We want a delivery robot for hotels, sold through our catalogue to hotel groups and lift integrators. It takes meals, parcels and towels from the desk to the rooms, calls lifts by radio, and lets the guest open a door from a screen. Night desks have nobody to send upstairs. I expect 1,500 a year, at a works cost under €4,500.

It carries two separate orders of 7.5 kg, each in a box up to 350 × 280 × 200 mm. Half a litre of spilt soup must stay inside, and staff must be able to take the compartments out for washing. It has to pass a 550 mm gap, turn on the spot within a 750 mm circle, and stay under 1.1 m high and 65 kg. Laden, it should reach 1.2 m/s, climb a 10 degree ramp, and cross a 40 mm lift gap and a 10 mm sill. One charge lasts 8 hours at an average of 60 W. It parks backwards on our dock, whose two sprung contacts stand 121 and 139 mm above the floor.

Guests stand close, so an opening door may not reach more than 30 mm beyond the robot's outline or squeeze a hand with more than 75 N. People will lean on it: allow 100 N on a shut door (pushed or pulled), a side, the back or the screen, and 150 N on the roof and the stop button. 100 N sideways at the roof's edge mustn't tip it over. It needs a 22 mm emergency stop to IEC 60947-5-5, and must brake by itself if its power fails. Staff must be able to get an order out of a dead robot with a simple tool. It must notice stairs, glass walls and table tops.

---

**Load cases.** I budget 53 kg, so the laden robot weighs 68 kg. On 10 degrees it needs 68 × 9.81 × sin 10° = 116 N of thrust. Braking at 1.8 m/s² takes 122 N.

**1. Two cabins, one above the other**
- Side by side, the two boxes alone take 2 × 280 = 560 mm and miss the 550 mm gap. End to end, they make 700 × 280 mm, whose diagonal of 754 mm misses the 750 mm circle.
- Stacked, each cabin is 320 wide, about 400 deep and 252 high inside. The robot is 483 × 552 mm over its bumpers and about 993 mm high.

**2. The axle in the middle, for turning in a lift**
- Two driven wheels sit on the centre line, with a castor near each corner. The bumper's corner then sweeps a 319 mm radius, a 638 mm circle.
- With the axle 180 mm toward one end, the circle grows to about 960 mm.

**3. Tyres that stay on the floor at a ramp's foot**
- Six wheels fixed to a rigid plate would leave the driven pair hanging. With the castors trailing, the axle must drop about 156 × tan 10° × 216/372 = 16 mm.
- Each wheel therefore rides in an aluminium slider on two 12 mm rods, with 16 mm of droop and 3 mm of rise. The short rise limits how far the robot leans when it is pushed sideways, to about 3 degrees; 7 mm would let it lean 7.
- Four soft springs give 62 N each. With two 3 kg motors, that is about 308 N on the driven tyres, so the ramp needs a friction of 116/308 = 0.38.

**4. Hub motors that brake when power fails**
- The ramp takes 116 × 0.0825 / 2 = 4.8 N m a wheel; the hub motors are rated at 8. At 180 rpm they give 1.55 m/s.
- A geared motor in line with each wheel would need the room of the 200 mm wide battery, which lies low between the wheels.
- Normally closed relays short the motor phases as soon as their supply drops. The drag is about 380 N for each m/s (an estimate), so on the ramp the dead robot creeps at 116/380 = 0.3 m/s. A laden robot mustn't roll on toward people, so each hub motor must get a spring-applied brake of 8 N m, with a hand release, or staff would have to push a dead robot with 2 × 8 / 0.0825 = 194 N; price, room and holding current have to be worked out.

**5. Doors that open in front of a guest's knees**
- A plainly hinged leaf of 187 mm would reach 106 mm past the bumper. A flat sliding leaf, about 226 mm wide, finds only 68 mm beside the opening.
- So each leaf turns on a pivot that slides back 190 mm on a miniature rail. A 120 mm crank and an equal lever link the turn to the slide. The meeting edge passes the bumper by 4 mm, and the leaf ends in the side wall.
- The leaf's 10 mm shaft runs in two bushes that span 53 mm, because the leaf hangs from one end.

**6. One motor, one clutch and one latch for each pair of leaves**
- A worm gearmotor drives one toothed sector directly and the other through an idler, at 130/29 = 4.5 to 1.
- The motor can give 1.8 N m, so its pinion slips at 0.5. That leaves 2.2 N m for the pair, or 12 N at a meeting edge. Nearer the hinge the squeeze is higher, at an estimated 55 N.
- A 100 N pull on a leaf would also slip the clutch. A sliding bar therefore hooks both sectors, and a solenoid draws it back. With the rear cover off, a finger can push its tail.

**7. Cabins that hold soup and come out**
- Each cabin is a moulded tub with an unbroken floor and a bonded lid. Its lip stands 26 mm above the floor, in front and at the corners. On a 10 degree ramp with the doors downhill, that keeps in 26² / (2 × tan 10°) × 290 mm = 0.56 litre, where a lip of 7.5 mm would keep in less than 0.1. Beside the largest box it keeps in only 0.34. The leaves' ribs and carriers pass about 2 mm above it. Two screws in the back wall hold it.

**8. Plates and posts under moulded skins**
- Cabin floor, shelf and ceiling are plates anyway, so posts between them make the frame. A welded frame would add weight and a welding fixture.
- The frame's plates are laser-cut steel, 2 to 4 mm thick and zinc plated; all but the shelf and the cross ties are tapped for small screws.
- Thermoformed skins need cheaper tools, but their screw bosses would have to be glued on. At this volume I mould them in ABS.
- The cost aim decides the layout of the doors: the upper drive is the lower one turned over, so two leaf moulds serve four leaves. One liner mould serves both cabins, and one bumper mould both ends.
- Base shell, belly pan, dock panel and stop cup are ABS V0, as they enclose the battery and the power board.

**9. Eyes for what a lidar misses**
- The lidar scans through a slot at the waist. A camera looking down finds stairs, a level one finds table tops, and a sonar at each end finds glass. Four drop sensors guard the corners.
- Travelling lidar first, the robot stops from 1.55 m/s in 1.55² / (2 × 1.8) = 0.67 m. Doors first it sees less, so it keeps under 0.4 m/s.

**10. Leads that part with the body**
- Eleven leads from the body end in one keyed plug. Guide studs stand 21 mm out and enter the deck before the plug's 16 mm nose meets its socket.
- Motor leads have slack for the suspension, and the battery's leads form a loop so that the pack can come out below.

**Making**
- Laser cut, some bent: steel plates, sectors, levers, latch bars; brass dock contacts.
- Moulded: ABS skins, liners and leaves; TPU bumpers; acetal idlers and spring guides.
- Die cast zinc: hinge blocks and pinions, with reamed bores.
- Turned or cut from bar: spacers, posts, studs, shafts and rods. The wheel sliders are milled.
- Bought: hub motors, castors, rails, gearmotors, solenoids, battery, driver, computers, sensors and screen.

**Assembly and service**
1. Fit rods, wheels, springs and castor bridges to the bottom plate.
2. Add driver and power board, and close with the loaded deck.
3. Lower the base shell with its buttons in place.
4. Build both door drives on the bench, join them with posts and shelf, and add the side panels.
5. Set the body on the base; its plug mates by itself. Drive four nuts from below.
6. Fit roof and head, liners, leaves, rear cover, bumpers, battery and dock panel.

For service, the dock panel opens on the fuses and the battery's plug, the battery drops out below, and the body lifts off four nuts.

**Check against the brief**
The model that follows still lacks the wheel brakes, which hold up its release.
- Two boxes of 350 × 280 × 200: met; the way in is 320 wide and about 221 high, and the cabin about 400 deep.
- 7.5 kg a cabin: to be tested.
- Spill: met at rest on a level floor, about 3 litres, or 0.7 beside the largest box. On the ramp with the doors downhill, the lip keeps in 0.56 litre on a clear floor. A start, on the level or up the ramp, must be tried with soup and the largest box, as the start drives the soup toward the doors and the box takes up part of its room. Beside that box the half litre is missed on the ramp even at rest: the 52 mm in front of it hold 52 × 21.4 × 281 mm = 0.31 litre, and its sides 0.03. Climbing doors first, at under 0.4 m/s, would send the soup to the closed back wall instead; this has yet to be programmed and tried. Washing: met, two screws a cabin.
- 550 mm gap: met, 483. Turning circle: met, 638 of 750 mm. Height: met, 993 of 1,100 mm.
- 65 kg: to be tested by weighing the first robot; the budget is 53 kg.
- 1.2 m/s: met, 1.55 by motor speed.
- Ramp: torque met, 4.8 of 8 N m. Grip is to be tested, and the droop has hardly any slack at the ramp's foot; if a tyre spins there, the sliders need more travel.
- 40 mm gap: to be tested; a 75 mm castor sinks 5.8 mm into it.
- 10 mm sill: to be tested. From rest, the two leading castors carry about 208 N and need about 193 N of thrust, a friction of 0.63; with less grip it needs a run. If it sticks, firmer springs must shift load from the castors to the driven tyres.
- 8 hours: met by a pack of 30 Ah, which gives 25.2 × 30 × 0.8 / 60 = 10.1 with a fifth of the charge lost. Over 8 hours that leaves 25.2 × 30 × 0.8 / 8 - 60 = 15.6 W for the wheel brakes; whether it is enough depends on their holding current, which is still open. One of 20 Ah would last 25.2 × 20 / 60 = 8.4 when new and run flat, with no reserve for ageing. The 42 cells of 5 Ah, 21 mm thick and 70 long, stand 7 × 6 in the 200 × 150 × 85 mm case; at 70 g each, they make up 2.9 of its 4.2 kg.
- Dock contacts at 121 and 139 mm: met, the middles of two bars in the back, opposite the doors.
- Door reach: met, 4 of 30 mm. Squeeze under 75 N: to be tested.
- Hand loads of 100 and 150 N: to be tested.
- Tipping: to be tested. Empty, it would go at about 53 × 9.81 × 0.198 / 0.87 = 118 N if it stayed upright, but it leans about 3 degrees before the outer wheel meets its buffer. Leaning so, it bears 100 N with its centre of mass up to 0.56 m high, or only 0.34 m if buffer and tyre give another 2 mm. The short rise also makes it rock more on sills. If the push test fails, the track must grow.
- Emergency stop: a 22 mm unit is drawn, but IEC 60947-5-5 isn't shown. The button must be ordered with that approval, and its grey cup must become yellow.
- Braking without power: met on the level; missed on the ramp, where it only slows to a creep until it has the wheel brakes.
- Dead robot: to be tested. Four screws free the rear cover and give access to the latches, but a flush leaf must then be pulled open against its clutch. It offers no grip, so it needs a finger recess, or staff a hook that enters the 3 mm gap between the leaves; neither is in the model yet.
- Stairs, glass, table tops, lift radio and opening a door from the screen: to be tested.
- Works cost: not costed. Shared moulds and flat plates serve it; the wheel brakes and the 30 Ah pack add to it. All parts and assembly must be priced against the €4,500 before release.

design.py (build123d, millimetres) builds the pieces and their assembly, and ends with product, the parts list, where each made piece names the folder of its shop programs. Its other words: bodies: what moves as one, the first standing still; joins: how the copies of a body hold; joints: a tree, each at 0 in the pose drawn; stops: copies that meet at the end of a range; loops: pins that close a linkage; couples: gears, screws, belts and cables; rolls: how it runs on the floor; springs: their two ends; cables: drawn only; order: each copy with the way it comes from, and how far; show: about six seconds of the product at work; along: threaded on before the wire is fixed; bends: pressed aside as the other moves; carries: the load of its use; yearly: how many are made in a year; spec: the ratings, loads, sizes and flows of such a product; drives: what moves each axis; tools: tool points with their payload. Part 1 of 4:

FILE: design.py
"""Hotel delivery robot with two cabins. z is up, the doors face -y, the origin lies on the floor under the drive axle.
It travels toward +y, lidar first, and turns its doors to the guest."""
import functools
import math

from build123d import *


BASE_WALL, WALL, THIN = 3.5, 3, 2.5  # moulded walls
DRAFT = math.tan(math.radians(0.6))
SHUT_OFF = math.tan(math.radians(4))  # the lean of a face on which a mould's halves shut
COVE = 0.5  # inside corners of mouldings are rounded with this share of the wall
BOSS_D, PILOT_D = 7.5, 2.7  # bosses for 3.5 tapping screws
CLEAR = {3: 3.4, 3.5: 4, 4: 4.5, 5: 5.5, 6: 6.6, 8: 9}  # clearance holes
CLINCH_D, STANDOFF_D = 5.4, 7.1  # holes for self-clinching nuts M4 and standoffs M5
SINK_D = 6.8  # countersink for ISO 10642 M3
TAP_DRILL = {3: 2.5, 4: 3.3, 6: 5}
THREAD_DEEP, THREAD_RUNOUT = 2.5, 3  # blind threads: diameters deep, and mm of drilled hole below

# Body
HALF, FRONT, CORNER_R = 228, -215, 65
SILL_Z, FASCIA_Z = 309, 836  # the door opening
SEAM_Z = (SILL_Z + FASCIA_Z) / 2
PILLAR_Y, SURROUND_Y, SURROUND_R = -169.5, -186, 25
CORE_HALF, CORE_BACK, CORE_R = 209.5, 218, 100  # the orange shell
CORE_SEAM_X, CORE_FRONT, CORE_Z = 172, -116, 288
UPPER_WINDOW = [(-111, 640, 6), (-33, 640, 6), (-11, 799, 6), (-111, 799, 6)]  # y, z, radius
LOWER_WINDOW = [(-111, 412, 6), (-73, 412, 6), (-43, 599, 6), (-111, 599, 6)]
RIB_TOP, RIB_FOOT, RIB_END = (67, 850), (-9, 393), (-28, 279)  # the slanted rib's rear edge
CHEEK_END, CHEEK_STEP = (134, 359), 1.5
SLOT_Y, SLOT_Z, SLOT_TOP, BELLY_Z = -75, 253, 288, 277  # the lidar's slot
INSERT_SCREWS = [(-80, 620), (20, 755), (-45, 440), (110, 340)]  # y, z
INSERT_WELL = 4

# Base: rows of height, tilt, half width, front, back, front radius, back radius, blend
SKIRT_Z, BAND_LEAN = 40, 0.6  # the band under the doors leans by its draft
BASE_ROWS = [(SKIRT_Z, 0, 231.5, -266, 266, 107, 107, 0), (208, 0, 229.5, -264, 264, 105, 105, 6),
             (258, 0, HALF + BAND_LEAN, FRONT - BAND_LEAN, 263, CORNER_R + BAND_LEAN, 104, 9), (SILL_Z, 0, HALF, FRONT, 263 - BAND_LEAN, CORNER_R, 104 - BAND_LEAN, 0)]
SHOULDER_ROWS = [*BASE_ROWS[:2], (SLOT_Z, 0, 192, -240, 222, 85, 85, 6), (SLOT_Z, 0, 170, -220, 200, 65, 65, 0)]
NECK = [(-165, SLOT_Y - 25, 10), (165, SLOT_Y - 25, 10), (70, 95, 30), (-70, 95, 30)]
NECK_TOP, NECK_VENT, NECK_HOLE, PAN_TOP = BELLY_Z - 0.8, (72, -60), (-54, -62, 54, 85, 8), SLOT_TOP + 2
ARCH_R, ARCH_TOP_R, ARCH_X, ARCH_Z = 101, 84, 239, 95  # the bulge over each drive wheel
BUMPER_Y, BUMPER_TOP, BUMPER_OUT = 101, 64, 10
STOP_Z, STOP_CUP_D, STOP_CUP_DEEP, STOP_LIP = 165, 59, 33, 1.2
STOP_HEAD_D, STOP_TRAVEL = 30, 5  # fingers pass round the head to twist it, and a flat palm latches it before it meets the rim; for that it is the smaller standard head
POWER_BUTTON, BUTTON_HOLE = (-13, 120), 16.2  # x and z, under the stop button
SONAR_Z, SONAR_PITCH, SONAR_D = 260, 30, 16
REAR_SONAR_Z = 200  # a second one looks the way that the robot travels, for glass
DOCK_Z, DOCK_W, DOCK_H = 143, 120, 72  # the panel that meets the dock, and the hatch for the fuses and the battery's plug
DOCK_SCREWS = [(x * (DOCK_W / 2 + 6), y * 24) for x in (-1, 1) for y in (-1, 1)]
CONTACT_Y, CONTACT_PITCH, CONTACT = (-22, -4), 50, (90, 12, 3)
CONTACT_SCREWS = [(x * CONTACT_PITCH / 2, y) for y in CONTACT_Y for x in (-1, 1)]
TERMINALS, TERMINAL_REACH, NUT_T, TERMINAL_T = CONTACT_SCREWS[::3], 7.5, 2.4, 0.8
RELEASE_KEY, KEY_L = (0, 18), 28  # the key switch that frees the wheels
BASE_WELLS = [(x * 165, 20) for x in (-1, 1)] + [(x * 110, 180) for x in (-1, 1)]
LIDAR_Y, LIDAR_D = 170, 50

# Roof and head
ROOF_Z, ROOF_TILT = 891, -3
ROOF_ROWS = [(FASCIA_Z, 0, HALF, FRONT, 230, CORNER_R, 72, 0), (867.5, -1.8, 227.5, -214.5, 229.5, 64.5, 71.5, 4),
             (ROOF_Z, ROOF_TILT, 188, -166, 216, 42, 66, 7), (ROOF_Z, ROOF_TILT, 160, -92, 206, 40, 62, 7),
             (926, 0, 86, 118, 200, 30, 34, 9), (926, 0, 70, 132, 188, 16, 22, 0)]
GRIP = (0, 160, 100, 40, 2)  # the dished panel in the hump: x, y, width, length, depth
HEAD = Plane((0, -115, 958), (1, 0, 0), (0, -math.sin(math.radians(24)), math.cos(math.radians(24))))  # the face of the glass
GLASS_W, GLASS_H, GLASS_T = 260, 153, 1.5
LCD_W, LCD_H, LCD_T = 236, 136, 5
HEAD_ROWS = [(-38, 0, 141.5, -134.5, 88.5, 30, 12, 0), (-19, 0, 140.5, -133, 87.5, 29, 11.5, 9), (0, 0, 139.5, -109, 86.5, 16, 11, 3), (0, 0, 134, -92, 82, 8, 6, 0)]
HEAD_RIM = ((-134, -33), (87, -11))  # lower edge of the front housing, from chin to top
HEAD_SCREWS = [(x * 124.5, y) for x in (-1, 1) for y in (-88, 64)]
HEAD_FOOT_Y, HEAD_CABLE_D = -128, 20
HEAD_BOLTS = [(x * 90, y * 11) for x in (-1, 1) for y in (-1, 1)]  # about the middle of the head's foot
POD_W, POD_Z, POD_TOP, POD_FRONT, POD_BACK = 84, 858, 881, -227, -200
POD_LEAN = math.tan(math.radians(3))  # the sides of its notch lean as little as a mould's halves can shut on
POD_COVE = 0.6  # as much as the camera leaves of its inside corner
WINDOW_W, WINDOW_H, WINDOW_T, WINDOW_Z = 72, 14, 1.5, 872
BLISTER_W, BLISTER_OUT, BLISTER_TOP, EYE_GAP = 92, 24, 830, 1.5  # on the rear cover; it stands clear round two cameras that the frame carries
CAMERA, CAMERA_HOLES, CAMERA_SET_BACK, CAMERA_LEAD = (76, 16, 18), 45, 11, (2, 6)  # two M3 in its side, so far apart and behind its face; the lead leaves its back
BRACKET_T, BRACKET_Z, BRACKET_W, BRACKET_EAR, BRACKET_LEG = 2, (793, 824), 80, 7, 17  # one camera hangs level under its top, for overhangs; one lies on its leg, for stairs
EYE_ANGLE, EYE_REACH = 45, 20.5  # the lower one looks down at the floor from 0.3 to 2.8 m ahead; its face lies so far along the leg

# Doors, in the frame of a drive: z runs from the cabin side of its plate away from the cabin
DRIVE_Z = (SILL_Z + 1.5, FASCIA_Z - 1.5)
LEAF_GAP, LEAF_H, LEAF_TIP, LEAF_R = 1.5, 258, -174.5, 23  # a leaf passes the shelf by 1.5, so the middle seam is 5
PIVOT_X, PIVOT_Y = 188, -195
LINK, LEAD, SWING = 120, 2, 80  # crank and lever; degrees before dead centre when shut; degrees to open
PIN = (PIVOT_X + LINK * math.sin(math.radians(LEAD)), PIVOT_Y + LINK * math.cos(math.radians(LEAD)))
AXIS_Y = 2 * PIN[1] - PIVOT_Y
STROKE = 2 * LINK * (math.cos(math.radians(LEAD)) - math.cos(math.radians(SWING - LEAD)))
CARRIER_Y, CARRIER_T, CARRIER_FLANGE, SHAFT_FLAT = PIVOT_Y - 6, 2, (14, 140), 3.5
CARRIER_MID = (DRIVE_Z[0] - SEAM_Z + 1) / 2
LEAF_SCREWS = [(x, CARRIER_MID + z) for x in (85, 130) for z in (90, -90)]
LEAF_PEGS, PEG_D = [(107.5, z) for _, z in LEAF_SCREWS[:2]], 3  # they place the leaf on its carrier
CARRIER_SLOT = 1.2  # the carrier's three holes at one end are so much longer, for the scatter of the leaf's shrinkage
LEAF_RIBS = (-32.5, -90, -170, -228.5)  # the outer two pass 2 above the liners' lips
TAB_X, TAB_Y, TAB_RISE = 213.5, (-88, 25), 24  # tabs of a drive plate that carry the side panels; a driver has room beside the plate
REAR_TAB_X, REAR_TAB_Y, REAR_TAB_PITCH = 70, 210, 18  # each has three nuts: for the camera bracket, the rear cover and the liner
BRACKET_X, LINER_X = REAR_TAB_X - REAR_TAB_PITCH, REAR_TAB_X + REAR_TAB_PITCH
SHELF_TAB = (196, 127)  # x and y of the tabs that carry the orange inserts
PLATE_T, SHELF_T, TAB_W, TAB_L = 3, 2, 20, 31
TRUNK_Y, TRUNK_TIES = 206.5, (-12, 40)  # the cable trunk is tied to two holes in the shelf
MODULE, SECTOR_TEETH, PINION_TEETH, BACKLASH = 2, 130, 29, 0.3
PINION_R = MODULE * PINION_TEETH / 2
PINION_AT = (PINION_R, AXIS_Y)
IDLER_LIFT = math.pi * MODULE / 4  # off the line of centres, so that both sectors are the same piece
IDLER_AT = (-PINION_R, AXIS_Y + IDLER_LIFT)
SECTOR_Z, SECTOR_T, SPOKE_ANGLE, GEAR_Z, GEAR_T = 16.5, 3, -60, 14.5, 7
CLUTCH_Z, CLUTCH_D, CLUTCH_BORE, CLUTCH_GROOVE_D, SET_SCREW_Z = 8.5, 24, 14, 13.4, 2.6  # the pinion turns on a hub, and slips at 0.5 N m; DIN 471, 14 mm
LINING_T, SHIM, DISC_SPRINGS = 0.8, (CLUTCH_BORE, 20, 0.5), (14.3, 23.7, 1.85)  # the springs are 2.6 high when free, and press with 160 N
RAIL_X, RAIL_Y, RAIL_L, RAIL_H, CARRIAGE_Y, CARRIAGE_L, CARRIAGE_HOLES = 164, -90.5, 235, 13, PIVOT_Y + 10, 45.4, (20, 20)
RAIL_SCREWS = [RAIL_Y + 50 * k for k in range(-2, 3)]
CARRIAGE_SCREWS = [(RAIL_X + x * CARRIAGE_HOLES[0] / 2, CARRIAGE_Y + y * CARRIAGE_HOLES[1] / 2) for x in (-1, 1) for y in (-1, 1)]
DOOR_BUFFER = (12, 10, 3)  # diameter, height and floor; the open door's carriage meets it
DOOR_BUFFER_AT = (RAIL_X - 10, CARRIAGE_Y + STROKE + (CARRIAGE_L + DOOR_BUFFER[0]) / 2)
BLOCK_Z, BLOCK_T, BLOCK_D, BLOCK_BORE, BUSH_LIP = -30, 5, 18, 12, 1  # the hub reaches through the plate, so that its two bushes span 53
BLOCK_TOP = PLATE_T + RAIL_H + BLOCK_T
LEVER_Z, LEVER_T, LEVER_W, LEVER_BORE = BLOCK_TOP + BUSH_LIP + 0.1, 4, 16, 8
SHAFT_D, KNURL_D, SHAFT_END, SHAFT_FLAT_END = 9.96, LEVER_BORE + 0.08, -205, -55
HUB_SLOT = 9.4  # half the width of the slot that a hinge block's hub runs in; it is open in front
TIE_Y, TIE_W, TIE_Z, TIE_T = -120, 26, 28, 4  # the cross tie bridges both slots, clear of the levers, and carries the plate on the front posts
TIE_SCREWS = [(side * x, TIE_Y) for side in (-1, 1) for x in (62, 138)]
GROOVE_D, GROOVE_W = 9.6, 1.1  # DIN 471, 10 mm
GROOVE_Z = BLOCK_Z - BUSH_LIP - 0.1 - GROOVE_W
CARRIER_SCREWS = (CARRIER_MID - 60, CARRIER_MID + 60)
STRIP = (200, 4, 6)  # the shut leaves lie on a rubber strip on the liner's lip and one on its lid
STRIP_Y = FRONT + WALL + STRIP[1]
BRUSH_Y, BRUSH, BRUSH_REACH = -89, (4.5, 188, 1.6), 13  # two brushes meet over each slot in the lower plate, and part round the hub
MOTOR_PLATE_Z, MOTOR_PLATE_T, MOTOR_POSTS = 22.5, 2.5, [(0, AXIS_Y - 40), (35, AXIS_Y + 44)]
MOTOR_HOLES, MOTOR_H, MOTOR_END, ENCODER_L = [(x * 15, y) for x in (-1, 1) for y in (13, -35)], 33, -92, 8  # 58 x 40 worm gear motor
MOTOR_SCREWS = [(PINION_R + x, AXIS_Y + y) for x, y in MOTOR_HOLES]
SENSOR_R, SENSOR_PITCH, SENSOR_H = 80, 22, 6  # the switches see only a screw's head on the spoke, at 1.5; the sector itself passes at 7.5
TARGET_ANGLE, SENSOR_PAST = LEAD - 90 + SPOKE_ANGLE, 2  # they stand so many degrees past the target's travel, and trip within its last 5, whichever way the sector hangs in its play
SENSOR_ANGLES = (TARGET_ANGLE + SENSOR_PAST, TARGET_ANGLE - SWING - SENSOR_PAST)
CATCH_R, CATCH_D, HOOK_PLAY, HOOK_COVER = 120, 10, 0.4, 3  # a screw's head on each sector's rim; the latch's hook reaches so far past its middle
LATCH_Z, LATCH_T, LATCH_STROKE, LATCH_Y, LATCH_W, LATCH_ARM = 10.7, 3, 10, -26, 20, 9  # one bar hooks both sectors of a cabin; it slides toward +x to let go
LATCH_STUDS, LATCH_TAIL = [(60, LATCH_Y), (-40, LATCH_Y), (-88, 182)], (-72, 213)  # with the rear cover off, a finger pushes its tail
SOLENOID_AT, SOLENOID, SOLENOID_PITCH, PLUNGER_D, PLUNGER_PIN = (38, -60), (50, 26, 20), 35, 10, (-21, 2)  # the pin's x and diameter
POLE_L, POLE_TAPER, FORK_W = 8.5, math.tan(math.radians(22.5)), 5.5  # the plunger's cone, which pulls over a long stroke, and the slot in its other end
LATCH_SPRING_D, LATCH_SPRING_WIRE, LATCH_SPRING_COILS, LATCH_SPRING_FREE, LATCH_SPRING_L = 11.8, 0.7, 12, 34, 25  # 1.3 N latched, 2.8 N drawn back
JUNCTION_AT, JUNCTION, JUNCTION_PITCH = (-12, -98), (20, 24, 8), 32  # the three switches and the solenoid of a drive plug in here
CABIN_HALF, CABIN_BACK, CABIN_MOUTH, CABIN_LIP = 160, 197, -119, 28.5  # the lip in front and at the corners, 26 above the floor; on a 10 degree ramp it keeps 0.56 litres in, or 0.34 beside the largest box
SILL_RESTS = [(x * 50, -188) for x in (-1, 1)]
ROOF_SCREWS, INSERT_D = SILL_RESTS + [(side * x, y) for x, y in ((70, -96), (130, 178)) for side in (-1, 1)], 5  # four pillars stand round the head's foot
ROOF_HOLE_D = 5  # takes the scatter of the roof's shrinkage
PAN_SCREWS = [(x * 78, -48) for x in (-1, 1)] + [(x * 48, 135) for x in (-1, 1)]
POSTS = [(x * 216.5, -126) for x in (-1, 1)] + [(x * 190, 100) for x in (-1, 1)]
WAIST = [(x * 212, -100) for x in (-1, 1)] + POSTS[2:]  # the body stands on four legs, whose studs take nuts under the deck
ACCESS_D = 20  # a socket reaches each nut straight through the bottom plate
GUIDE_STUD_L, GUIDE_STUD_OUT = 35, 21  # they lead the body down before its plug meets the socket
PLUG_AT, PLUG, PLUG_PITCH, PLUG_EAR, PLUG_NOSE, SOCKET_LIFT, SOCKET_H = (15, -155), (64, 24), 78, 3, 16, 40, 42
PLUG_SCREWS = [(PLUG_AT[0] + side * PLUG_PITCH / 2, PLUG_AT[1]) for side in (-1, 1)]

# Chassis
FLOOR_T, BRIDGE_Z, BRIDGE_T, DECK_Z, DECK_T = 4, 100, 4, 185, 3
FLOOR_TOP, BRIDGE_TOP, DECK_TOP = SKIRT_Z + FLOOR_T, BRIDGE_Z + BRIDGE_T, DECK_Z + DECK_T
BUMPER_SCREWS = [(0, 252), (-88, 252), (88, 252), (-218, 152), (218, 152)]
HEX, SILL_HEX, STUD_L = 14, 10, 25  # spacers across flats, and the studs that join them
COLUMNS = [(x * 216.5, y * 126) for y in (-1, 1) for x in (-1, 1)] + [(x * 50, y * 248) for y in (-1, 1) for x in (-1, 1)]
SKIDS, SKID_D, SKID_H, SKID_FLOOR = COLUMNS[4:], 20, 22, 4  # they clear a 15 step, and catch the robot when a push tilts it 11 degrees
WHEEL_D, WHEEL_W, WHEEL_X, AXLE_D, AXLE_FLATS = 165, 45, 198, 16, 14
AXLE_Z = WHEEL_D / 2
ROD_X, ROD_Y, ROD_D = 152, 40, 12  # h6 shafting; its screws are tightened with the slider on, which spaces the rods
ROD_GROOVE_D, ROD_GROOVE_AT, ROD_WASHER = 11.5, 2, (13, 24, 2.5)  # DIN 471, 12 mm, so far from each end; clip and washer keep the spring on its rod
BUSH_D, BUSH_L, BUSH_SUNK = 21, 30, 0.5  # linear ball bushes, two on each rod
RODS = [(x * ROD_X, y * ROD_Y) for x in (-1, 1) for y in (-1, 1)]
SLIDER, SLIDER_Z, POCKET_W, POCKET_Z = (36, 108, 67), 63, 52, AXLE_Z + AXLE_FLATS / 2 - 0.4
SLIDER_TOP, CAP_T, CAP_SCREWS = SLIDER_Z + SLIDER[2], 8, (16, 30)
BUFFER_T, GUIDE_FLANGE, BUMP = 3, 2.7, 3  # with more rise, a push at the roof would lean the robot further
DROOP = SLIDER_Z - FLOOR_TOP - BUFFER_T  # the foot of a 10 degree ramp asks for 15.5
ROD_CLIP_Z = DECK_Z - ROD_GROOVE_AT - GROOVE_W
SPRING_D, SPRING_WIRE, SPRING_COILS, SPRING_FREE = 23, 1.8, 8.5, 91  # long and soft: 62 N each, and still 41 N at full droop; each is pressed down while its circlip goes on
SPRING_Z, SPRING_TOP = SLIDER_TOP + GUIDE_FLANGE, ROD_CLIP_Z - ROD_WASHER[2] - BUFFER_T
SPRING_L = SPRING_TOP - SPRING_Z
CASTORS = [(x * 143, y * 186) for y in (-1, 1) for x in (-1, 1)]  # as far out as they can swivel inside the skirt
CASTOR_D, CASTOR_TRAIL, CASTOR_HOLES, CASTOR_ROOM = 75, 30, (61.5, 51.5), 140
BATTERY, TRAY_T, STRAP_W, STRAP_T, STRAP_FOOT = (200, 150, 85), 3, 50, 1.5, 22
BATTERY_SOCKET, BATTERY_DATA, PAD, PAD_SQUEEZED = (60, 50), (80, 50), (STRAP_W, 130, 10), 6.7
TRAY_SCREWS = [(x * 115, y * 55) for x in (-1, 1) for y in (-1, 1)]
STRAP_SCREWS = [(0, y * (BATTERY[1] / 2 + 15)) for y in (-1, 1)]
DRIVER_AT, DRIVER_HOLES = (0, -164), (124, 80)  # both bridges are tapped for the wheel driver and for the power board
POWER_Y, POWER_HOLES = 174, [(x * 79, y * 49) for x in (-1, 0, 1) for y in (-1, 1)]
BOARD_T, BOARD_LIFT = 1.6, 6
POWER_BOARD, CONTROL_BOARD, LAMP_BOARD, BRAKE_BOARD = (170, 110), (110, 90), (114, 18), (104, 60)
BRAKE_AT, BRAKE_HOLES, PHASE_X, COIL_PLUG = (0, -152), (94, 50), 32.5, (0, 24)  # the brake board lies on the bottom plate, under the wheel driver
CONTROL_AT, CONTROL_HOLES = (78, -40), (100, 80)
COMPUTER_AT, COMPUTER_HOLES = (-72, -20), (90, 140)
FAN_AT, FAN_HOLES = (-72, -140), (50, 50)
LAMP_Y, LAMP_PITCH, LENS_T = -215, 104, 3
DROP_R, DROP_ANGLE, DROP_PITCH = 92, 58, 24  # about the middle of each corner of the skirt: 81 ahead of a leading castor, and 30 outside its track
SEAT_H, SEAT_T, SEAT_W, SEAT_SPAN, SEAT_FOOT, LIDAR_HOLES = 20, 2, 54, 60, 22, (40, 40)
SEAT_SCREWS = [(x * (SEAT_SPAN / 2 + 16), LIDAR_Y) for x in (-1, 1)]
GROMMETS, GROMMET_HOLE = [(78, -125), (78, 60), (-20, 95)], 28
BUMPER_LEADS, LEAD_HOLE = [(188, -99), (213, 98)], 12
COMPUTER_SOCKETS = {name: 15.5 * (3.5 - k) for k, name in enumerate(("supply", "lidar", "screen", "radio", "camera", "floor camera", "level camera", "control"))}
POWER_PLUGS = {"battery": (15, 47), "battery data": (-17, 47), "release key": (-31, 47), "power button": (-44, 47), "dock": (-6, 32), "drive": (22, -46),
               "driver logic": (-12, -48), "brake": (-4, -39), "logic": (-40, -48), "stop": (-66, -48), "computer": (-78, -12), "screen": (-78, 4), "radio": (-78, 18)}
CONTROL_PLUGS = {"fan": (-36, -38), "sonar": (-21, -38), "lamp": (-6, -38), "wheels": (21, -38), "front bumper": (35, -38),
                 "lower motor": (-34, 38), "upper motor": (-14.5, 38), "logic": (13, 38), "rear bumper": (36.5, 38), "rear sonar": (34, 28),
                 "computer": (-49, -28), "lower lock": (-49, -8), "upper lock": (-49, 15), **{f"drop {k + 1}": (49, 13 * k - 20) for k in range(4)}}


# ---------------------------------------------------------------- shapes that many pieces use

UP = (Align.CENTER, Align.CENTER, Align.MIN)
SIDES = (-1, 1)
ALONG_X = Plane.YZ  # sketches in y, z that grow toward +x
ALONG_Y = Plane((0, 0, 0), (1, 0, 0), (0, -1, 0))  # sketches in x, z that grow toward -y


def outline(corners, grow=0.0):
    """A closed wire through corners (x, y, radius), every side moved outward by grow."""
    points = [Vector(x, y) for x, y, _ in corners]
    hand = math.copysign(1, sum(a.cross(b).Z for a, b in zip(points, points[1:] + points[:1])))
    turns = []
    for k, (point, (*_, radius)) in enumerate(zip(points, corners)):
        come, go = (point - points[k - 1]).normalized(), (points[(k + 1) % len(points)] - point).normalized()
        out = Vector(come.Y + go.Y, -come.X - go.X) * (hand / (1 + come.dot(go)))
        point, half = point + out * grow, math.radians(come.get_angle(go)) / 2
        radius = radius and max(radius + grow * hand * math.copysign(1, come.cross(go).Z), 0.4)
        reach = radius * math.tan(half)
        turns.append((point - come * reach, point + (go - come).normalized() * radius * (1 / math.cos(half) - 1), point + go * reach, radius))
    edges = []
    for (start, middle, end, radius), after in zip(turns, turns[1:] + turns[:1]):
        edges += [Edge.make_three_point_arc(start, middle, end)] if radius else []
        edges += [Edge.make_line(end, after[0])] if (end - after[0]).length > 1e-6 else []
    return Wire(edges)


def area(corners, grow=0.0):
    face = Face(outline(corners, grow))
    return face if face.normal_at().Z > 0 else -face


def plan(half, front, back, front_r, back_r=None):
    back_r = front_r if back_r is None else back_r
    return [(-half, front, front_r), (half, front, front_r), (half, back, back_r), (-half, back, back_r)]


def frame(x0, y0, x1, y1, radius=0):
    return [(x0, y0, radius), (x1, y0, radius), (x1, y1, radius), (x0, y1, radius)]


def both(half):
    """A symmetric outline from its corners right of the y axis."""
    return [*half, *((-x, y, r) for x, y, r in reversed(half))]


def prism(corners, low, high, grow=0.0, taper=0.0, on=Plane.XY):
    """The outline, grown, from low to high; it narrows by taper for each mm that it rises."""
    if not taper:
        return Solid.extrude(on.offset(low) * area(corners, grow), on.z_dir * (high - low))
    return Solid.make_loft([on.offset(low) * outline(corners, grow), on.offset(high) * outline(corners, grow - taper * abs(high - low))], ruled=True)


def peg(place, d, height, taper=0.0):
    """A round post, or the room of a hole, from a plane along its normal."""
    return Solid.make_cone(d / 2, d / 2 - taper * height, height, place) if taper else Solid.make_cylinder(d / 2, height, place)


def at(x, y, z, way=(0, 0, 1)):
    return Plane((x, y, z), z_dir=way)


def edges_in(shape, plane):
    return shape.edges().filter_by(lambda edge: all(abs(plane.to_local_coords(edge @ t).Z) < 0.01 for t in (0, 0.3, 1)))


def rims(shape, places, reach):
    """The edges in each plane that lie within reach of its origin."""
    return [edge for place in places for edge in edges_in(shape, place) if all((edge @ t - place.origin).length < reach for t in (0, 0.5))]


def coved(body, plane, wall, inset):
    """A hollow's body with its edges in a plane rounded: inside by the cove, and outside by one wall more."""
    return body.fillet((1 + COVE) * wall - inset, edges_in(body, plane))


def well(floor, d, height, taper, wall, inset):
    """A round hollow from its floor up, or what lies a given depth inside its skin."""
    return coved(peg(floor, d - 2 * inset, height, taper), floor, wall, inset)


def flowing(rows, on=Plane.XY):
    """A closed skin through rows of rounded rectangles: straight from row to row, and blended round each row."""
    def wire(row):
        return on * (Pos(0, 0, row[0]) * Rot(row[1], 0, 0) * outline(plan(*row[2:7])))

    def toward(row, other):
        span = max(abs(a - b) for a, b in zip((row[0], *row[2:5]), (other[0], *other[2:5])))
        share = min(row[7] / min(span, math.hypot(row[0] - other[0], row[2] - other[2])), 0.4)
        return [a + (b - a) * share for a, b in zip(row, other)]

    faces, start = [Face(wire(rows[0])), Face(wire(rows[-1]))], rows[0]
    for before, row, after in zip(rows, rows[1:], rows[2:]):
        first, last = toward(row, before), toward(row, after)
        faces += Shell.make_loft([wire(start), wire(first)], ruled=True).faces()
        faces += Shell.make_loft([wire(first), wire([(a + 2 * b + c) / 4 for a, b, c in zip(first, row, last)]), wire(last)]).faces()
        start = last
    faces += Shell.make_loft([wire(start), wire(rows[-1])], ruled=True).faces()
    return Solid(Shell(faces)).fix()


def inward(rows, wall, shares):
    """The rows of the face that lies a wall further in; shares: how much of it each row goes (down, sideways)."""
    return [(z - wall * down, tilt, half - wall * side, front + wall * side, back - wall * side, rf - wall * side, rb - wall * side, blend)
            for (z, tilt, half, front, back, rf, rb, blend), (down, side) in zip(rows, shares)]


def body_prism(inset, low=250, high=900):
    return prism(plan(HALF, FRONT, 400, CORNER_R, 20), low, high, -inset)


def core_prism(inset, low=250, high=900):
    return prism(plan(CORE_HALF, -300, CORE_BACK, 20, CORE_R), low, high, -inset)


def mirrored(shape):
    with BuildPart() as other_hand:
        add(shape.mirror(Plane.YZ))
    return other_hand.part


def grid(centre, pitches):
    return [(centre[0] + x * pitches[0] / 2, centre[1] + y * pitches[1] / 2) for x in SIDES for y in SIDES]


def polar(radius, degrees):
    return radius * math.cos(math.radians(degrees)), radius * math.sin(math.radians(degrees))


# ---------------------------------------------------------------- the shells

def wheel_arch(side, inset):
    def section(x, radius):
        r, foot = radius - inset, SKIRT_Z - 20
        lean = DRAFT * 2 * (ARCH_Z - foot)
        top = Edge.make_three_point_arc((r, ARCH_Z + 2), (0, ARCH_Z + r), (-r, ARCH_Z + 2))
        sides = Wire.make_polygon([(-r, ARCH_Z + 2), (-r - lean, foot), (r + lean, foot), (r, ARCH_Z + 2)], close=False)
        return Plane((side * (x - inset), 0, 0), (0, side, 0), (side, 0, 0)) * Pos(0, ARCH_Z) * Rot(-0.7, 0, 0) * Pos(0, -ARCH_Z) * Wire([top, *sides.edges()])
    run = (ARCH_R - ARCH_TOP_R) / (ARCH_X - 230)
    return Solid.make_loft([section(226, ARCH_R + 4 * run - inset * 0.7 + inset), section(ARCH_X, ARCH_TOP_R + inset * 0.7)], ruled=True)


def slot_end(inset=0.0):
    return Plane((0, SLOT_Y - inset, SLOT_TOP), z_dir=(0, -1, -2 * DRAFT))


@functools.cache
def base_body(inset=0.0):
    """The base as one solid, or what lies a given depth inside its skin."""
    joint = slot_end(inset)
    with BuildPart() as shoulder:
        add(flowing(inward(SHOULDER_ROWS, inset, [(1, 1), (0.42, 1), (1, 0.45), (1, 0.45)])))
        add(coved(prism(NECK, SLOT_Z - 12, NECK_TOP - inset, -inset, DRAFT), Plane.XY.offset(NECK_TOP - inset), BASE_WALL, inset))
        root = next(wire for face in shoulder.faces() for wire in face.inner_wires())
        fillet(root.edges(), COVE * BASE_WALL + inset)
    with BuildPart() as base:
        add(flowing(inward(BASE_ROWS, inset, [(1, 1), (0.42, 1), (0.42, 1), (-1, 1)])).split(joint, Keep.TOP))
        add(shoulder.part.split(joint, Keep.BOTTOM))
        add([wheel_arch(side, inset) & Solid.make_box(600, 400, 300, at(-300, -200, SKIRT_Z - inset)) for side in SIDES])
    return base.part


def base_wells(inset):
    return [well(at(x, y, DECK_TOP + inset), 20, SLOT_Z - DECK_TOP - inset + (2 if inset else -1), -DRAFT * 2, WALL, inset) for x, y in BASE_WELLS]


def base_ports():
    """The openings that side cores make: both buttons and a sonar in front, the dock panel and a sonar behind."""
    front = [peg(at(0, -258, STOP_Z, (0, -1, 0)), STOP_CUP_D - 0.1, 70, -DRAFT)] + [peg(at(x * SONAR_PITCH / 2, -208, SONAR_Z, (0, -1, 0)), SONAR_D + 0.1, 120, -DRAFT) for x in SIDES]
    front.append(peg(at(POWER_BUTTON[0], -258, POWER_BUTTON[1], (0, -1, 0)), BUTTON_HOLE, 70, -DRAFT))
    hatch = prism(frame(-DOCK_W / 2, DOCK_Z - DOCK_H / 2, DOCK_W / 2, DOCK_Z + DOCK_H / 2, 8), -258, -330, 0, -DRAFT, ALONG_Y)
    sonar = [peg(at(x * SONAR_PITCH / 2, 252, REAR_SONAR_Z, (0, 1, 0)), SONAR_D + 0.1, 76, -DRAFT) for x in SIDES]
    return front, [hatch, *sonar, *(peg(at(x, 258, DOCK_Z + y, (0, 1, 0)), 4, 70) for x, y in DOCK_SCREWS)]


def base_notch(grow=0.0):
    """The wall at the slot's end stops under the belly pan."""
    return prism(frame(-HALF + 8, SLOT_Y - 9, HALF - 8, SLOT_Y + 3), NECK_TOP + 0.3 - grow, SILL_Z + 5, grow, -SHUT_OFF)


def slot_coves():
    """They fill the corners on both faces of the wall at the slot's end, down to where it runs out in the skirt."""
    shoulder, right = BASE_ROWS[1][0], []
    outside = prism(frame(NECK[1][0] - 25, SLOT_Y - 5, HALF - 3, SLOT_Y + 10), shoulder, NECK_TOP - 6)
    inside = prism(frame(HALF - BASE_WALL - 2, SLOT_Y - 10, HALF + 10, SLOT_Y + 5), shoulder + 7, SILL_Z)
    for reach, air, wall in ((outside, outside - base_body(), slot_end()), (inside, inside & base_body(BASE_WALL), slot_end(BASE_WALL))):
        corners = [edge for edge in edges_in(air, wall) if reach.shell().distance_to(edge @ 0.5) > 0.01]
        right += (air - air.fillet(COVE * BASE_WALL, corners)).solids()
    return right + [cove.mirror(Plane.YZ) for cove in right]


def bumper_cheeks():
    """A rounded cheek beside each wheel arch covers a bumper's end."""
    skirt, out, top = BASE_ROWS[0][2], BASE_ROWS[0][2] + BUMPER_OUT - 0.5, BUMPER_TOP + 2
    edge = prism([(skirt - 3, SKIRT_Z, 0), (out, SKIRT_Z, 0), (out - 0.6, top, 8), (skirt - 3, top, 0)], -BUMPER_Y, BUMPER_Y, on=ALONG_Y)
    right = [edge & prism(frame(skirt - 5, way * (BUMPER_Y - 3.5), out + 2, way * (BUMPER_Y - 0.3)), SKIRT_Z, top + 1, 0, DRAFT * 1.5) for way in SIDES]
    return right + [cheek.mirror(Plane.YZ) for cheek in right]


def make_base_shell(drilled=True):
    with BuildPart() as shell:
        add(base_body())
        add(bumper_cheeks())
        add(base_body(BASE_WALL), mode=Mode.SUBTRACT)
        add(slot_coves())
        add(base_notch(), mode=Mode.SUBTRACT)
        add(prism(frame(*NECK_HOLE), NECK_TOP - 5, NECK_TOP + 1, 0, -DRAFT), mode=Mode.SUBTRACT)  # door motor
        if drilled:
            add(peg(at(*NECK_VENT, NECK_TOP - 5), 12, 6), mode=Mode.SUBTRACT)
        add(base_wells(0))
        fillet(rims(shell, [at(x, y, SLOT_Z - BASE_WALL) for x, y in BASE_WELLS], 12), COVE * WALL)
        add(base_wells(WALL), mode=Mode.SUBTRACT)
        add([peg(at(x, y, DECK_Z), CLEAR[4] + 0.5, 10) for x, y in BASE_WELLS], mode=Mode.SUBTRACT)
        add([peg(at(x, y, SLOT_Z - 25), HEX + 6, 30, -DRAFT) for x, y in WAIST[2:]], mode=Mode.SUBTRACT)
        add(peg(at(0, LIDAR_Y, SLOT_Z - 5), LIDAR_D + 4, 10), mode=Mode.SUBTRACT)
        add([port for ports in base_ports() for port in ports], mode=Mode.SUBTRACT)
    return shell.part


def side_openings(grow, lean=DRAFT * 2):
    """The two windows and the opening behind the rib, each with its draft."""
    behind = [(*RIB_FOOT, 8), (*CHEEK_END, 8), (CHEEK_END[0], 240, 0), (320, 240, 0), (320, RIB_TOP[1], 0), (*RIB_TOP, 0)]
    return [prism(corners, CORE_HALF - 2, HALF + 2, grow - 1.5, -lean, ALONG_X) for corners in (UPPER_WINDOW, LOWER_WINDOW, behind)]


def cheek_step(inset):
    return prism([(*RIB_END, 0), (200, RIB_END[1], 0), (200, RIB_FOOT[1] + 12, 0), (RIB_FOOT[0] + 2, RIB_FOOT[1] + 12, 0)], HALF - CHEEK_STEP - inset, HALF + 1, inset - 1.5, -1, ALONG_X)


SIDE_SCREWS = [(y, z) for y in TAB_Y for z in (DRIVE_Z[0] + TAB_RISE, DRIVE_Z[1] - TAB_RISE)]
SIDE_EDGE = [(SURROUND_Y, SILL_Z + 0.4, 0), (SLOT_Y + 0.4, SILL_Z + 0.4, 0), (SLOT_Y + 0.4, SLOT_TOP, 0), (200, SLOT_TOP, 0), (200, FASCIA_Z - 0.4, 0), (SURROUND_Y, FASCIA_Z - 0.4, 0)]


def flange_roots(room, x, front):
    """Where the flanges round the openings stand on the panel's inner face at x."""
    return edges_in(room, ALONG_X.offset(x)).filter_by_position(Axis.Y, front, CHEEK_END[0]).filter_by_position(Axis.Z, SLOT_TOP, FASCIA_Z)


@functools.cache
def make_side_panel_right():
    with BuildPart() as room:
        add(body_prism(WALL))
        add(side_openings(WALL), mode=Mode.SUBTRACT)
        fillet(flange_roots(room, HALF - WALL, CORE_FRONT), COVE * WALL)
        add(cheek_step(WALL), mode=Mode.SUBTRACT)
        fillet(flange_roots(room, HALF - WALL - CHEEK_STEP, 0), COVE * WALL)
    with BuildPart() as panel:
        add(body_prism(0) & prism(SIDE_EDGE, 190, HALF + 1, 0.1, DRAFT, ALONG_X))
        add([*side_openings(0), cheek_step(0)], mode=Mode.SUBTRACT)
        add(prism(frame(100, -130, CORE_HALF + 0.2, 300), 250, 900), mode=Mode.SUBTRACT)
        add(room.part, mode=Mode.SUBTRACT)
        add(prism(frame(-260, SILL_Z + 0.4, PILLAR_Y, FASCIA_Z - 0.4, SURROUND_R), 180, HALF + 1, -0.45, -DRAFT, ALONG_X), mode=Mode.SUBTRACT)  # the door opening
        lean = (RIB_TOP[0] - RIB_FOOT[0]) / (RIB_TOP[1] - RIB_FOOT[1])
        web = [(RIB_FOOT[0] + lean * rise + dy, RIB_FOOT[1] + rise, 0) for rise, dy in ((-85, -1.1), (-85, 1.1), (14, 1.1), (14, -1.1))]
        add(prism(web, HALF - 2.5, CORE_HALF + 1, 0, DRAFT * 1.5, ALONG_X))  # carries the rib's flange on down behind the cheek
        for places, tip in ((SIDE_SCREWS, TAB_X), (INSERT_SCREWS, CORE_HALF + INSERT_WELL)):
            add([peg(at(tip, y, z, (1, 0, 0)), BOSS_D, HALF - 2 - tip, -DRAFT) for y, z in places])
            add([peg(at(tip, y, z, (1, 0, 0)), PILOT_D + 0.1, HALF - 4 - tip, DRAFT) for y, z in places], mode=Mode.SUBTRACT)
    return panel.part


def make_side_panel_left():
    return mirrored(make_side_panel_right())


INSERT_EDGE = [(CORE_FRONT, 400, 4), (-60, 400, 4), (-30, 345, 4), (80, 345, 4), (95, 325, 4), (137, 325, 0), (137, CORE_Z, 0), (260, CORE_Z, 0),
               (260, FASCIA_Z + 6, 0), (56, FASCIA_Z + 6, 0), (50, 802.5, 4), (CORE_FRONT, 802.5, 4)]
SHELF_SCREW_Z = SEAM_Z - SHELF_T / 2 - TAB_RISE


def insert_wells(inset):
    return [peg(at(CORE_HALF + INSERT_WELL - inset, y, z, (-1, 0, 0)), 14 - 2 * inset, INSERT_WELL + 1, -0.1) for y, z in INSERT_SCREWS]


def window_lining(corners):
    """The insert's wall along the rear edge of a window."""
    low, high = Vector(corners[1][:2]), Vector(corners[2][:2])
    along = (high - low).normalized()
    place = Plane((0, low.X, low.Y), (0, along.X, along.Y), (1, 0, 0))
    sections = [(CORE_HALF - 1, 1.7, 3.3), (HALF - 3, 1.95, 3)]
    return Solid.make_loft([place.offset(x) * outline(frame(7 + (x - CORE_HALF) * 0.02, near, (high - low).length - 9 - (x - CORE_HALF) * 0.02, far)) for x, near, far in sections], ruled=True)


@functools.cache
def make_side_insert_right():
    with BuildPart() as insert:
        add(core_prism(0) & prism(INSERT_EDGE, CORE_SEAM_X + 0.3, CORE_HALF + 1, 0, DRAFT, ALONG_X))
        add(core_prism(THIN), mode=Mode.SUBTRACT)
        add(insert_wells(0))
        add(insert_wells(2), mode=Mode.SUBTRACT)
        add([peg(at(CORE_HALF, y, z, (1, 0, 0)), CLEAR[3.5], 6) for y, z in INSERT_SCREWS], mode=Mode.SUBTRACT)
        add([window_lining(corners) for corners in (UPPER_WINDOW, LOWER_WINDOW)])
        foot = at(*SHELF_TAB, SHELF_SCREW_Z, (1, 0, 0))
        add(peg(foot, BOSS_D, CORE_HALF - 2 - SHELF_TAB[0], -DRAFT))
        add(peg(foot, PILOT_D + 0.1, CORE_HALF - 3 - SHELF_TAB[0], DRAFT), mode=Mode.SUBTRACT)
    return insert.part


def make_side_insert_left():
    return mirrored(make_side_insert_right())


REAR_SCREWS = [(x * REAR_TAB_X, z) for x in SIDES for z in (DRIVE_Z[0] + TAB_RISE, DRIVE_Z[1] - TAB_RISE)]
VENTS = [(x, z) for x in (-70, 70) for z in (348, 356, 364, 776, 784, 792)]
SPRUE_HOLE = 6  # the rating label covers it


def rear_wells(inset):
    return [well(at(x, REAR_TAB_Y + inset, z, (0, 1, 0)), 16, CORE_BACK - REAR_TAB_Y - 1, -0.1, THIN, inset) for x, z in REAR_SCREWS]


BRACKET_LEG_PLANE = Plane((0, REAR_TAB_Y + BRACKET_T, BRACKET_Z[0]), (-1, 0, 0), (0, *polar(1, -EYE_ANGLE)))  # its z runs along the leg, and its y away from it
FLOOR_EYE = Plane(BRACKET_LEG_PLANE.location * Pos(0, CAMERA[1] / 2, EYE_REACH))  # the faces of the two cameras
LEVEL_EYE = Plane((0, CORE_BACK + BLISTER_OUT - THIN - EYE_GAP, BRACKET_Z[1] - BRACKET_T - CAMERA[1] / 2), (1, 0, 0), (0, 1, 0))
REAR_WINDOWS = [eye.offset(EYE_GAP + THIN) for eye in (FLOOR_EYE, LEVEL_EYE)]


def blister(inset):
    root, crest, (_, y, z) = CORE_BACK - 8, CORE_BACK + BLISTER_OUT, REAR_WINDOWS[0].origin
    foot, chin = (z + (reach - y) / math.tan(math.radians(EYE_ANGLE)) for reach in (root, crest))
    ridge = prism([(root, foot, 0), (crest, chin, 4), (crest, BLISTER_TOP, 4), (root, BLISTER_TOP + 1.5, 0)], -BLISTER_W, BLISTER_W, -inset, on=ALONG_X)
    body = ridge & prism(frame(-BLISTER_W / 2, foot - 10, BLISTER_W / 2, BLISTER_TOP + 10), -root, -crest - 1, -inset, DRAFT * 3, ALONG_Y)
    ends = body.faces().sort_by(Axis.X)
    return body.fillet(COVE * THIN, ends[0].edges() + ends[-1].edges()) if inset == THIN else body


def blister_eyes():
    """The slots behind the windows."""
    return [prism(frame(2 - WINDOW_W / 2, window.origin.Z - half, WINDOW_W / 2 - 2, window.origin.Z + half, 1), -CORE_BACK - 4, -CORE_BACK - BLISTER_OUT - 1, 0.1, DRAFT, ALONG_Y)
            for window, half in zip(REAR_WINDOWS, (4, 5))]


def make_rear_cover(drilled=True):
    with BuildPart() as cover:
        add(core_prism(0) & prism(frame(-CORE_SEAM_X, CORE_Z, CORE_SEAM_X, FASCIA_Z - 0.4), -185, -CORE_BACK - 1, 0, DRAFT, ALONG_Y))
        add(blister(0))
        fillet(cover.edges(Select.NEW), COVE * THIN)
        add(core_prism(THIN), mode=Mode.SUBTRACT)
        add(blister(THIN), mode=Mode.SUBTRACT)
        add(blister_eyes(), mode=Mode.SUBTRACT)
        add([prism(frame(x * 100 - 0.6, 380, x * 100 + 0.6, 760), -CORE_BACK + 9, -CORE_BACK + 1, 0, -DRAFT * 2, ALONG_Y) for x in (-1, -0.4, 0.4, 1)])  # ribs
        add(rear_wells(0))
        fillet(rims(cover, [at(x, CORE_BACK - THIN, z, (0, 1, 0)) for x, z in REAR_SCREWS], 10), COVE * THIN)
        add(rear_wells(THIN), mode=Mode.SUBTRACT)
        add([peg(at(x, REAR_TAB_Y, z, (0, 1, 0)), CLEAR[4] + 0.5, 4) for x, z in REAR_SCREWS], mode=Mode.SUBTRACT)
        add([prism(frame(x - 18, z - 1.5, x + 18, z + 1.5, 1.4), -CORE_BACK + 4, -CORE_BACK - 1, on=ALONG_Y) for x, z in VENTS], mode=Mode.SUBTRACT)
        if drilled:
            add(peg(at(0, CORE_BACK - 4, SEAM_Z, (0, 1, 0)), SPRUE_HOLE, 5), mode=Mode.SUBTRACT)
    return cover.part


ROOF = Plane((Pos(0, 0, ROOF_Z) * Rot(ROOF_TILT, 0, 0)))
FOOT_V = HEAD_FOOT_Y / math.cos(math.radians(ROOF_TILT))
HEAD_SEAT = Plane(HEAD.location.inverse() * ROOF.location)  # the roof, in the head's own frame


@functools.cache
def roof_body(inset=0.0):
    x, y, width, length, depth = GRIP
    with BuildPart() as roof:
        add(flowing(inward(ROOF_ROWS, inset, [(1, 1), (0.5, 1), (1, 0.3), (1, 0.2), (1, 0.2), (1, 0.2)])))
        add(prism(frame(x - width / 2, y - length / 2, x + width / 2, y + length / 2, 12), ROOF_ROWS[-1][0] - depth - inset, ROOF_ROWS[-1][0] + 1, inset * 0.4 - depth, -1), mode=Mode.SUBTRACT)
    return roof.part


def pod_notch(grow=0.0):
    return prism(frame(-POD_W / 2, -240, POD_W / 2, POD_BACK + 1), POD_Z - grow, 900, grow, -POD_LEAN)


def make_top_cover():
    top = DRIVE_Z[1] + PLATE_T
    with BuildPart() as cover:
        add(roof_body())
        add(roof_body(WALL), mode=Mode.SUBTRACT)
        for x, y in ROOF_SCREWS:
            add(peg(at(x, y, top), 9, 100, -DRAFT) & roof_body(WALL / 2))
            add([peg(at(x, y, top), INSERT_D, 9), peg(at(x, y, top + 9), INSERT_D, 100, DRAFT) & roof_body(WALL + 1)], mode=Mode.SUBTRACT)
        add(pod_notch(), mode=Mode.SUBTRACT)
        add([peg(at(x, HEAD_FOOT_Y + y, ROOF_Z - 2), CLEAR[4] + 0.7, 15) for x, y in HEAD_BOLTS], mode=Mode.SUBTRACT)
        add(peg(at(0, HEAD_FOOT_Y, ROOF_Z - 2), HEAD_CABLE_D, 15), mode=Mode.SUBTRACT)
    return cover.part


@functools.cache
def head_body(inset=0.0):
    return flowing(inward(HEAD_ROWS, inset, [(1, 1), (0.4, 1), (1, 0.85), (1, 0.85)]))


def head_rim_plane(lift=0.0):
    (v0, w0), (v1, w1) = HEAD_RIM
    return Plane(Pos(0, v0, w0 + lift) * Rot(math.degrees(math.atan2(w1 - w0, v1 - v0)), 0, 0))


HEAD_BOSS_W = -12.5


def chin_notch(grow=0.0):
    return prism(frame(-POD_W / 2 - 0.5, -150, POD_W / 2 + 0.5, -120), -24 + grow, -50, grow, -SHUT_OFF)


def make_head_front():
    """In the head's own frame: the glass lies on z = 0."""
    with BuildPart() as front:
        add(head_body())
        add(head_body(WALL), mode=Mode.SUBTRACT)
        split(bisect_by=head_rim_plane())
        add(prism(frame(-GLASS_W / 2, -GLASS_H / 2, GLASS_W / 2, GLASS_H / 2, 3), -GLASS_T, 1, 1), mode=Mode.SUBTRACT)
        add(prism(frame(-LCD_W / 2, -LCD_H / 2, LCD_W / 2, LCD_H / 2, 1), -6, 1, 0.5), mode=Mode.SUBTRACT)
        add([peg(at(u, v, HEAD_BOSS_W), 6.5, -HEAD_BOSS_W - 2, -DRAFT) for u, v in HEAD_SCREWS])
        add([peg(at(u, v, HEAD_BOSS_W), 2.3, -HEAD_BOSS_W - 3.5, DRAFT) for u, v in HEAD_SCREWS], mode=Mode.SUBTRACT)
        add(chin_notch(), mode=Mode.SUBTRACT)
    return front.part


HEAD_BACK_HALF, HEAD_BACK_V, HEAD_BACK_TOP = 136.5, (-104, 83.5), -7

HEAD_SLOPE = Plane(Pos(0, HEAD_BACK_V[1], -14) * Rot(24, 0, 0))  # the back of the head
SPEAKER_X, SPEAKER_V, MIC_V = 85, -58, -22


@functools.cache
def head_back_body(inset=0.0):
    with BuildPart() as wedge:
        add(prism(plan(HEAD_BACK_HALF, *HEAD_BACK_V, 14, 9), HEAD_BACK_TOP + bool(inset), -75, -inset, 0.06))
        split(bisect_by=HEAD_SLOPE.offset(inset))
        split(bisect_by=HEAD_SEAT.offset(inset))
    return wedge.part


def head_wells(inset):
    return [peg(at(u, v, HEAD_BOSS_W - inset, (0, 0, -1)), 11.5 - 2 * inset, 60, -DRAFT) for u, v in HEAD_SCREWS]


def make_head_back():
    with BuildPart() as back:
        add(head_back_body())
        room = head_back_body(THIN)
        add(room.fillet(COVE * THIN, {*edges_in(room, HEAD_SLOPE.offset(THIN)), *edges_in(room, HEAD_SEAT.offset(THIN))}), mode=Mode.SUBTRACT)
        add([well & head_back_body(1) for well in head_wells(0)])
        add(head_wells(THIN), mode=Mode.SUBTRACT)
        add([peg(at(u, v, HEAD_BOSS_W, (0, 0, -1)), 3.3, 4) for u, v in HEAD_SCREWS], mode=Mode.SUBTRACT)
        for x, y, d in [*sized(HEAD_BOLTS, 7), (0, 0, HEAD_CABLE_D + 2)]:
            add(peg(Plane(HEAD_SEAT.from_local_coords((x, FOOT_V + y, 1)) - Vector(0, 0, 9)), d, 18), mode=Mode.SUBTRACT)
        for side in SIDES:  # speaker slots
            middle = HEAD_SLOPE.from_local_coords((side * SPEAKER_X, SPEAKER_V, 1))
            add([prism(frame(middle.X + k * 6 - 1.2, middle.Y - 11, middle.X + k * 6 + 1.2, middle.Y + 11, 1.1), middle.Z - 10, middle.Z + 10) for k in range(-2, 3)], mode=Mode.SUBTRACT)
        add([peg(Plane(HEAD_SLOPE.from_local_coords((20 * k - 50, MIC_V, 1)) - Vector(0, 0, 4)), 2, 8) for k in range(6)], mode=Mode.SUBTRACT)
    return back.part


def pod_body(inset=0.0):
    return prism(frame(-POD_W / 2, POD_Z + 0.05, POD_W / 2, POD_TOP, 4), -POD_BACK - bool(inset), -POD_FRONT - inset, -inset, DRAFT, ALONG_Y)


def window_outline():
    return frame(-WINDOW_W / 2, WINDOW_Z - WINDOW_H / 2, WINDOW_W / 2, WINDOW_Z + WINDOW_H / 2, 2)


def make_camera_pod():
    with BuildPart() as pod:
        add(pod_body())
        add(pod_body(2), mode=Mode.SUBTRACT)
        fillet(edges_in(pod, ALONG_Y.offset(-POD_FRONT - 2)), POD_COVE)
        add(prism(window_outline(), -POD_FRONT - 1, -POD_FRONT + 1, 0.2, on=ALONG_Y), mode=Mode.SUBTRACT)
        add(prism(window_outline(), -POD_FRONT - 3, -POD_FRONT + 1, -2, on=ALONG_Y), mode=Mode.SUBTRACT)
    return pod.part


def window_flat():
    return area(plan(WINDOW_W / 2, -WINDOW_H / 2, WINDOW_H / 2, 2))


def make_camera_window():
    with BuildPart() as window:
        extrude(window_flat(), amount=WINDOW_T)
    return window.part


def leaf_side_view(grow=0.0):
    return prism([(-300, -400, 0), (LEAF_TIP, -400, 0), (LEAF_TIP, 0.3 - LEAF_GAP, LEAF_R), (-300, 0.3 - LEAF_GAP, 0)], -100, 300, grow, on=ALONG_X)


@functools.cache
def make_leaf_a():
    """In the frame of its drive, right of the middle: the upper right leaf and, turned over, the lower left."""
    low, high, inside = -LEAF_GAP - LEAF_H, -LEAF_GAP, FRONT + WALL
    with BuildPart() as leaf:
        add(body_prism(0, -300, 10) & prism(frame(LEAF_GAP, low, 260, high), -LEAF_TIP - 1, -FRONT + 1, 0.2, DRAFT, ALONG_Y))
        add(body_prism(WALL, -310, 20), mode=Mode.SUBTRACT)
        add(leaf_side_view(), mode=Mode.INTERSECT)
        crest = prism([(12, inside - 1, 0), (158, inside - 1, 0), (152, inside + 8, 0), (66, inside + 8, 0)], low, high)
        add([prism(frame(5, z - 0.7, 200, z + 0.7), -inside - 9, -inside + 1, 0, -DRAFT * 1.5, ALONG_Y) & crest for z in LEAF_RIBS])
        tips = [at(x, CARRIER_Y - CARRIER_T, z, (0, -1, 0)) for x, z in LEAF_SCREWS]
        add([peg(tip, BOSS_D, CARRIER_Y - CARRIER_T - inside + 1, -DRAFT) for tip in tips])
        add([peg(tip, PILOT_D + 0.1, CARRIER_Y - CARRIER_T - inside + 0.5, DRAFT) for tip in tips], mode=Mode.SUBTRACT)
        add([peg(at(x, CARRIER_Y, z, (0, -1, 0)), PEG_D, CARRIER_Y - inside + 1, -DRAFT) for x, z in LEAF_PEGS])
        add([peg(at(x, CARRIER_Y, z, (0, 1, 0)), PEG_D, 1.2, 0.5) for x, z in LEAF_PEGS])  # their lead-in
    return leaf.part


def make_leaf_b():
    return mirrored(make_leaf_a())


def bumper_band(inner, outer, low, high, end, crown=0.0):
    """A band round the rear skirt, from inner to outer off the skirt, ending at y = end."""
    skirt, lean = plan(*BASE_ROWS[0][2:7]), DRAFT * 1.2
    with BuildPart() as band:
        add(prism(skirt, low, high, outer, lean))
        if crown:
            fillet(band.edges().group_by(Axis.Z)[-1], crown)
        add(prism(skirt, low - 1, high + 1, inner, -lean), mode=Mode.SUBTRACT)
        add(prism(frame(-300, end, 300, 320), low - 2, high + 2, 0, lean), mode=Mode.INTERSECT)
    return band.part


def make_bumper():
    low = SKIRT_Z - WALL
    with BuildPart() as bumper:
        add(bumper_band(0.1, BUMPER_OUT, low, BUMPER_TOP, BUMPER_Y, 8))
        add(bumper_band(-22, 2, low, SKIRT_Z, BUMPER_Y + 40))  # the flange under the bottom plate
        add([peg(at(x, y, low - 1), d, WALL + 2) for x, y, d in sized(CASTORS[2:], CASTOR_ROOM) + sized(SKIDS[2:], SKID_D + 4)], mode=Mode.SUBTRACT)
        add(bumper_band(2.4, BUMPER_OUT - 2.2, low - 1, BUMPER_TOP - 2.5, BUMPER_Y + 2.5, 5), mode=Mode.SUBTRACT)
        add([peg(at(x, y, low - 1), CLEAR[4], 5) for x, y in BUMPER_SCREWS], mode=Mode.SUBTRACT)
    return bumper.part


def make_bumper_switch():
    with BuildPart() as ribbon:
        add(bumper_band(4.6, BUMPER_OUT - 2.2, SKIRT_Z - WALL - 1, SKIRT_Z + 15, BUMPER_Y + 10))
        split(bisect_by=Plane.XY.offset(SKIRT_Z + 2))
    return ribbon.part


def on_skirt(side, z):
    """The plane of the front (-1) or rear skirt at a height, its normal outward and its y up."""
    (z0, *_, y0, _, _, _), (z1, *_, y1, _, _, _) = BASE_ROWS[:2]
    lean = (y0 - y1) / (z1 - z0)
    return Plane((0, side * (y0 - lean * (z - z0)), z), (-side, 0, 0), (0, side, lean))


def make_dock_panel():
    port = plan(DOCK_W / 2, -DOCK_H / 2, DOCK_H / 2, 8)
    with BuildPart() as panel:
        add(prism(plan(DOCK_W / 2 + 9, -DOCK_H / 2, DOCK_H / 2, 8), 0, THIN, 3, DRAFT))
        add(prism(port, 0, -7, -0.3, DRAFT))  # the collar that centres it in the shell
        add(prism(port, 0, -8, -2, -DRAFT), mode=Mode.SUBTRACT)
        with Locations(*CONTACT_SCREWS, *DOCK_SCREWS):
            Hole(CLEAR[3] / 2)
        with Locations(RELEASE_KEY):
            Hole(BUTTON_HOLE / 2)
    return panel.part


def stop_cup_body(inset=0.0):
    cone = peg(at(0, 0, inset and 1, (0, 0, -1)), STOP_CUP_D - 0.2 - 2 * inset, STOP_CUP_DEEP + 2 - inset + bool(inset), DRAFT * 1.5)
    return coved(cone, Plane.XY.offset(inset - STOP_CUP_DEEP - 2), 2, inset)


def make_stop_cup():
    """Its axis is z, and its mouth at z = 0."""
    with BuildPart() as cup:
        add(stop_cup_body())
        add(peg(at(0, 0, 0, (0, 0, -1)), STOP_CUP_D + 3, STOP_LIP))
        add(stop_cup_body(2), mode=Mode.SUBTRACT)
        add(peg(at(0, 0, 0, (0, 0, -1)), STOP_CUP_D - 4.2 + 2 * STOP_LIP, 2 * STOP_LIP, 1), mode=Mode.SUBTRACT)  # the mouth's flare
        Hole(22.3 / 2)  # IEC 60947-5-1, 22 mm
    return cup.part


def pan_body(inset=0.0):
    """The belly pan's dish: upright at the rim, sloping in under the body."""
    rim = both([(222.5, SLOT_Y + 4, 16), (222.5, 113, 13), (205, 136, 10), (189, 177, 80), (147, 211, 80), (100, 214.5, 0)])
    sections = [(BELLY_Z + inset, -11 - inset * 0.4), (SLOT_TOP + inset * 0.4, -inset), (PAN_TOP + bool(inset), 0.1 - inset)]
    return Solid.make_loft([Plane.XY.offset(z) * outline(rim, grow) for z, grow in sections], ruled=True)


def pan_wells(inset):
    top = DRIVE_Z[0] - PLATE_T - inset
    return [well(at(x, y, top, (0, 0, -1)), 15, top - BELLY_Z + (1 if inset else -1), -DRAFT * 2, WALL, inset) for x, y in PAN_SCREWS]


def pan_notch(grow=0.0):
    """The linkage sweeps over the pan's front edge."""
    return prism(frame(-211, -120, 211, SLOT_Y + 20), BELLY_Z + THIN + 0.5 - grow, 330, grow, -SHUT_OFF)


def make_belly_pan():
    with BuildPart() as pan:
        add(pan_body())
        add(coved(pan_body(THIN), Plane.XY.offset(BELLY_Z + THIN), THIN, THIN), mode=Mode.SUBTRACT)
        add(pan_notch(), mode=Mode.SUBTRACT)
        add(pan_wells(0))
        fillet(rims(pan, [at(x, y, BELLY_Z + THIN) for x, y in PAN_SCREWS], 9), COVE * THIN)
        add(pan_wells(WALL), mode=Mode.SUBTRACT)
        add([peg(at(x, y, BELLY_Z), CLEAR[3], 40) for x, y in PAN_SCREWS], mode=Mode.SUBTRACT)
        add([peg(at(x, y, BELLY_Z - 1), 18, 5) for x, y in WAIST[2:]], mode=Mode.SUBTRACT)
        add(prism(frame(NECK_HOLE[0], -120, *NECK_HOLE[2:]), BELLY_Z - 1, BELLY_Z + 4, 4), mode=Mode.SUBTRACT)  # door motor and cable trunk
    return pan.part
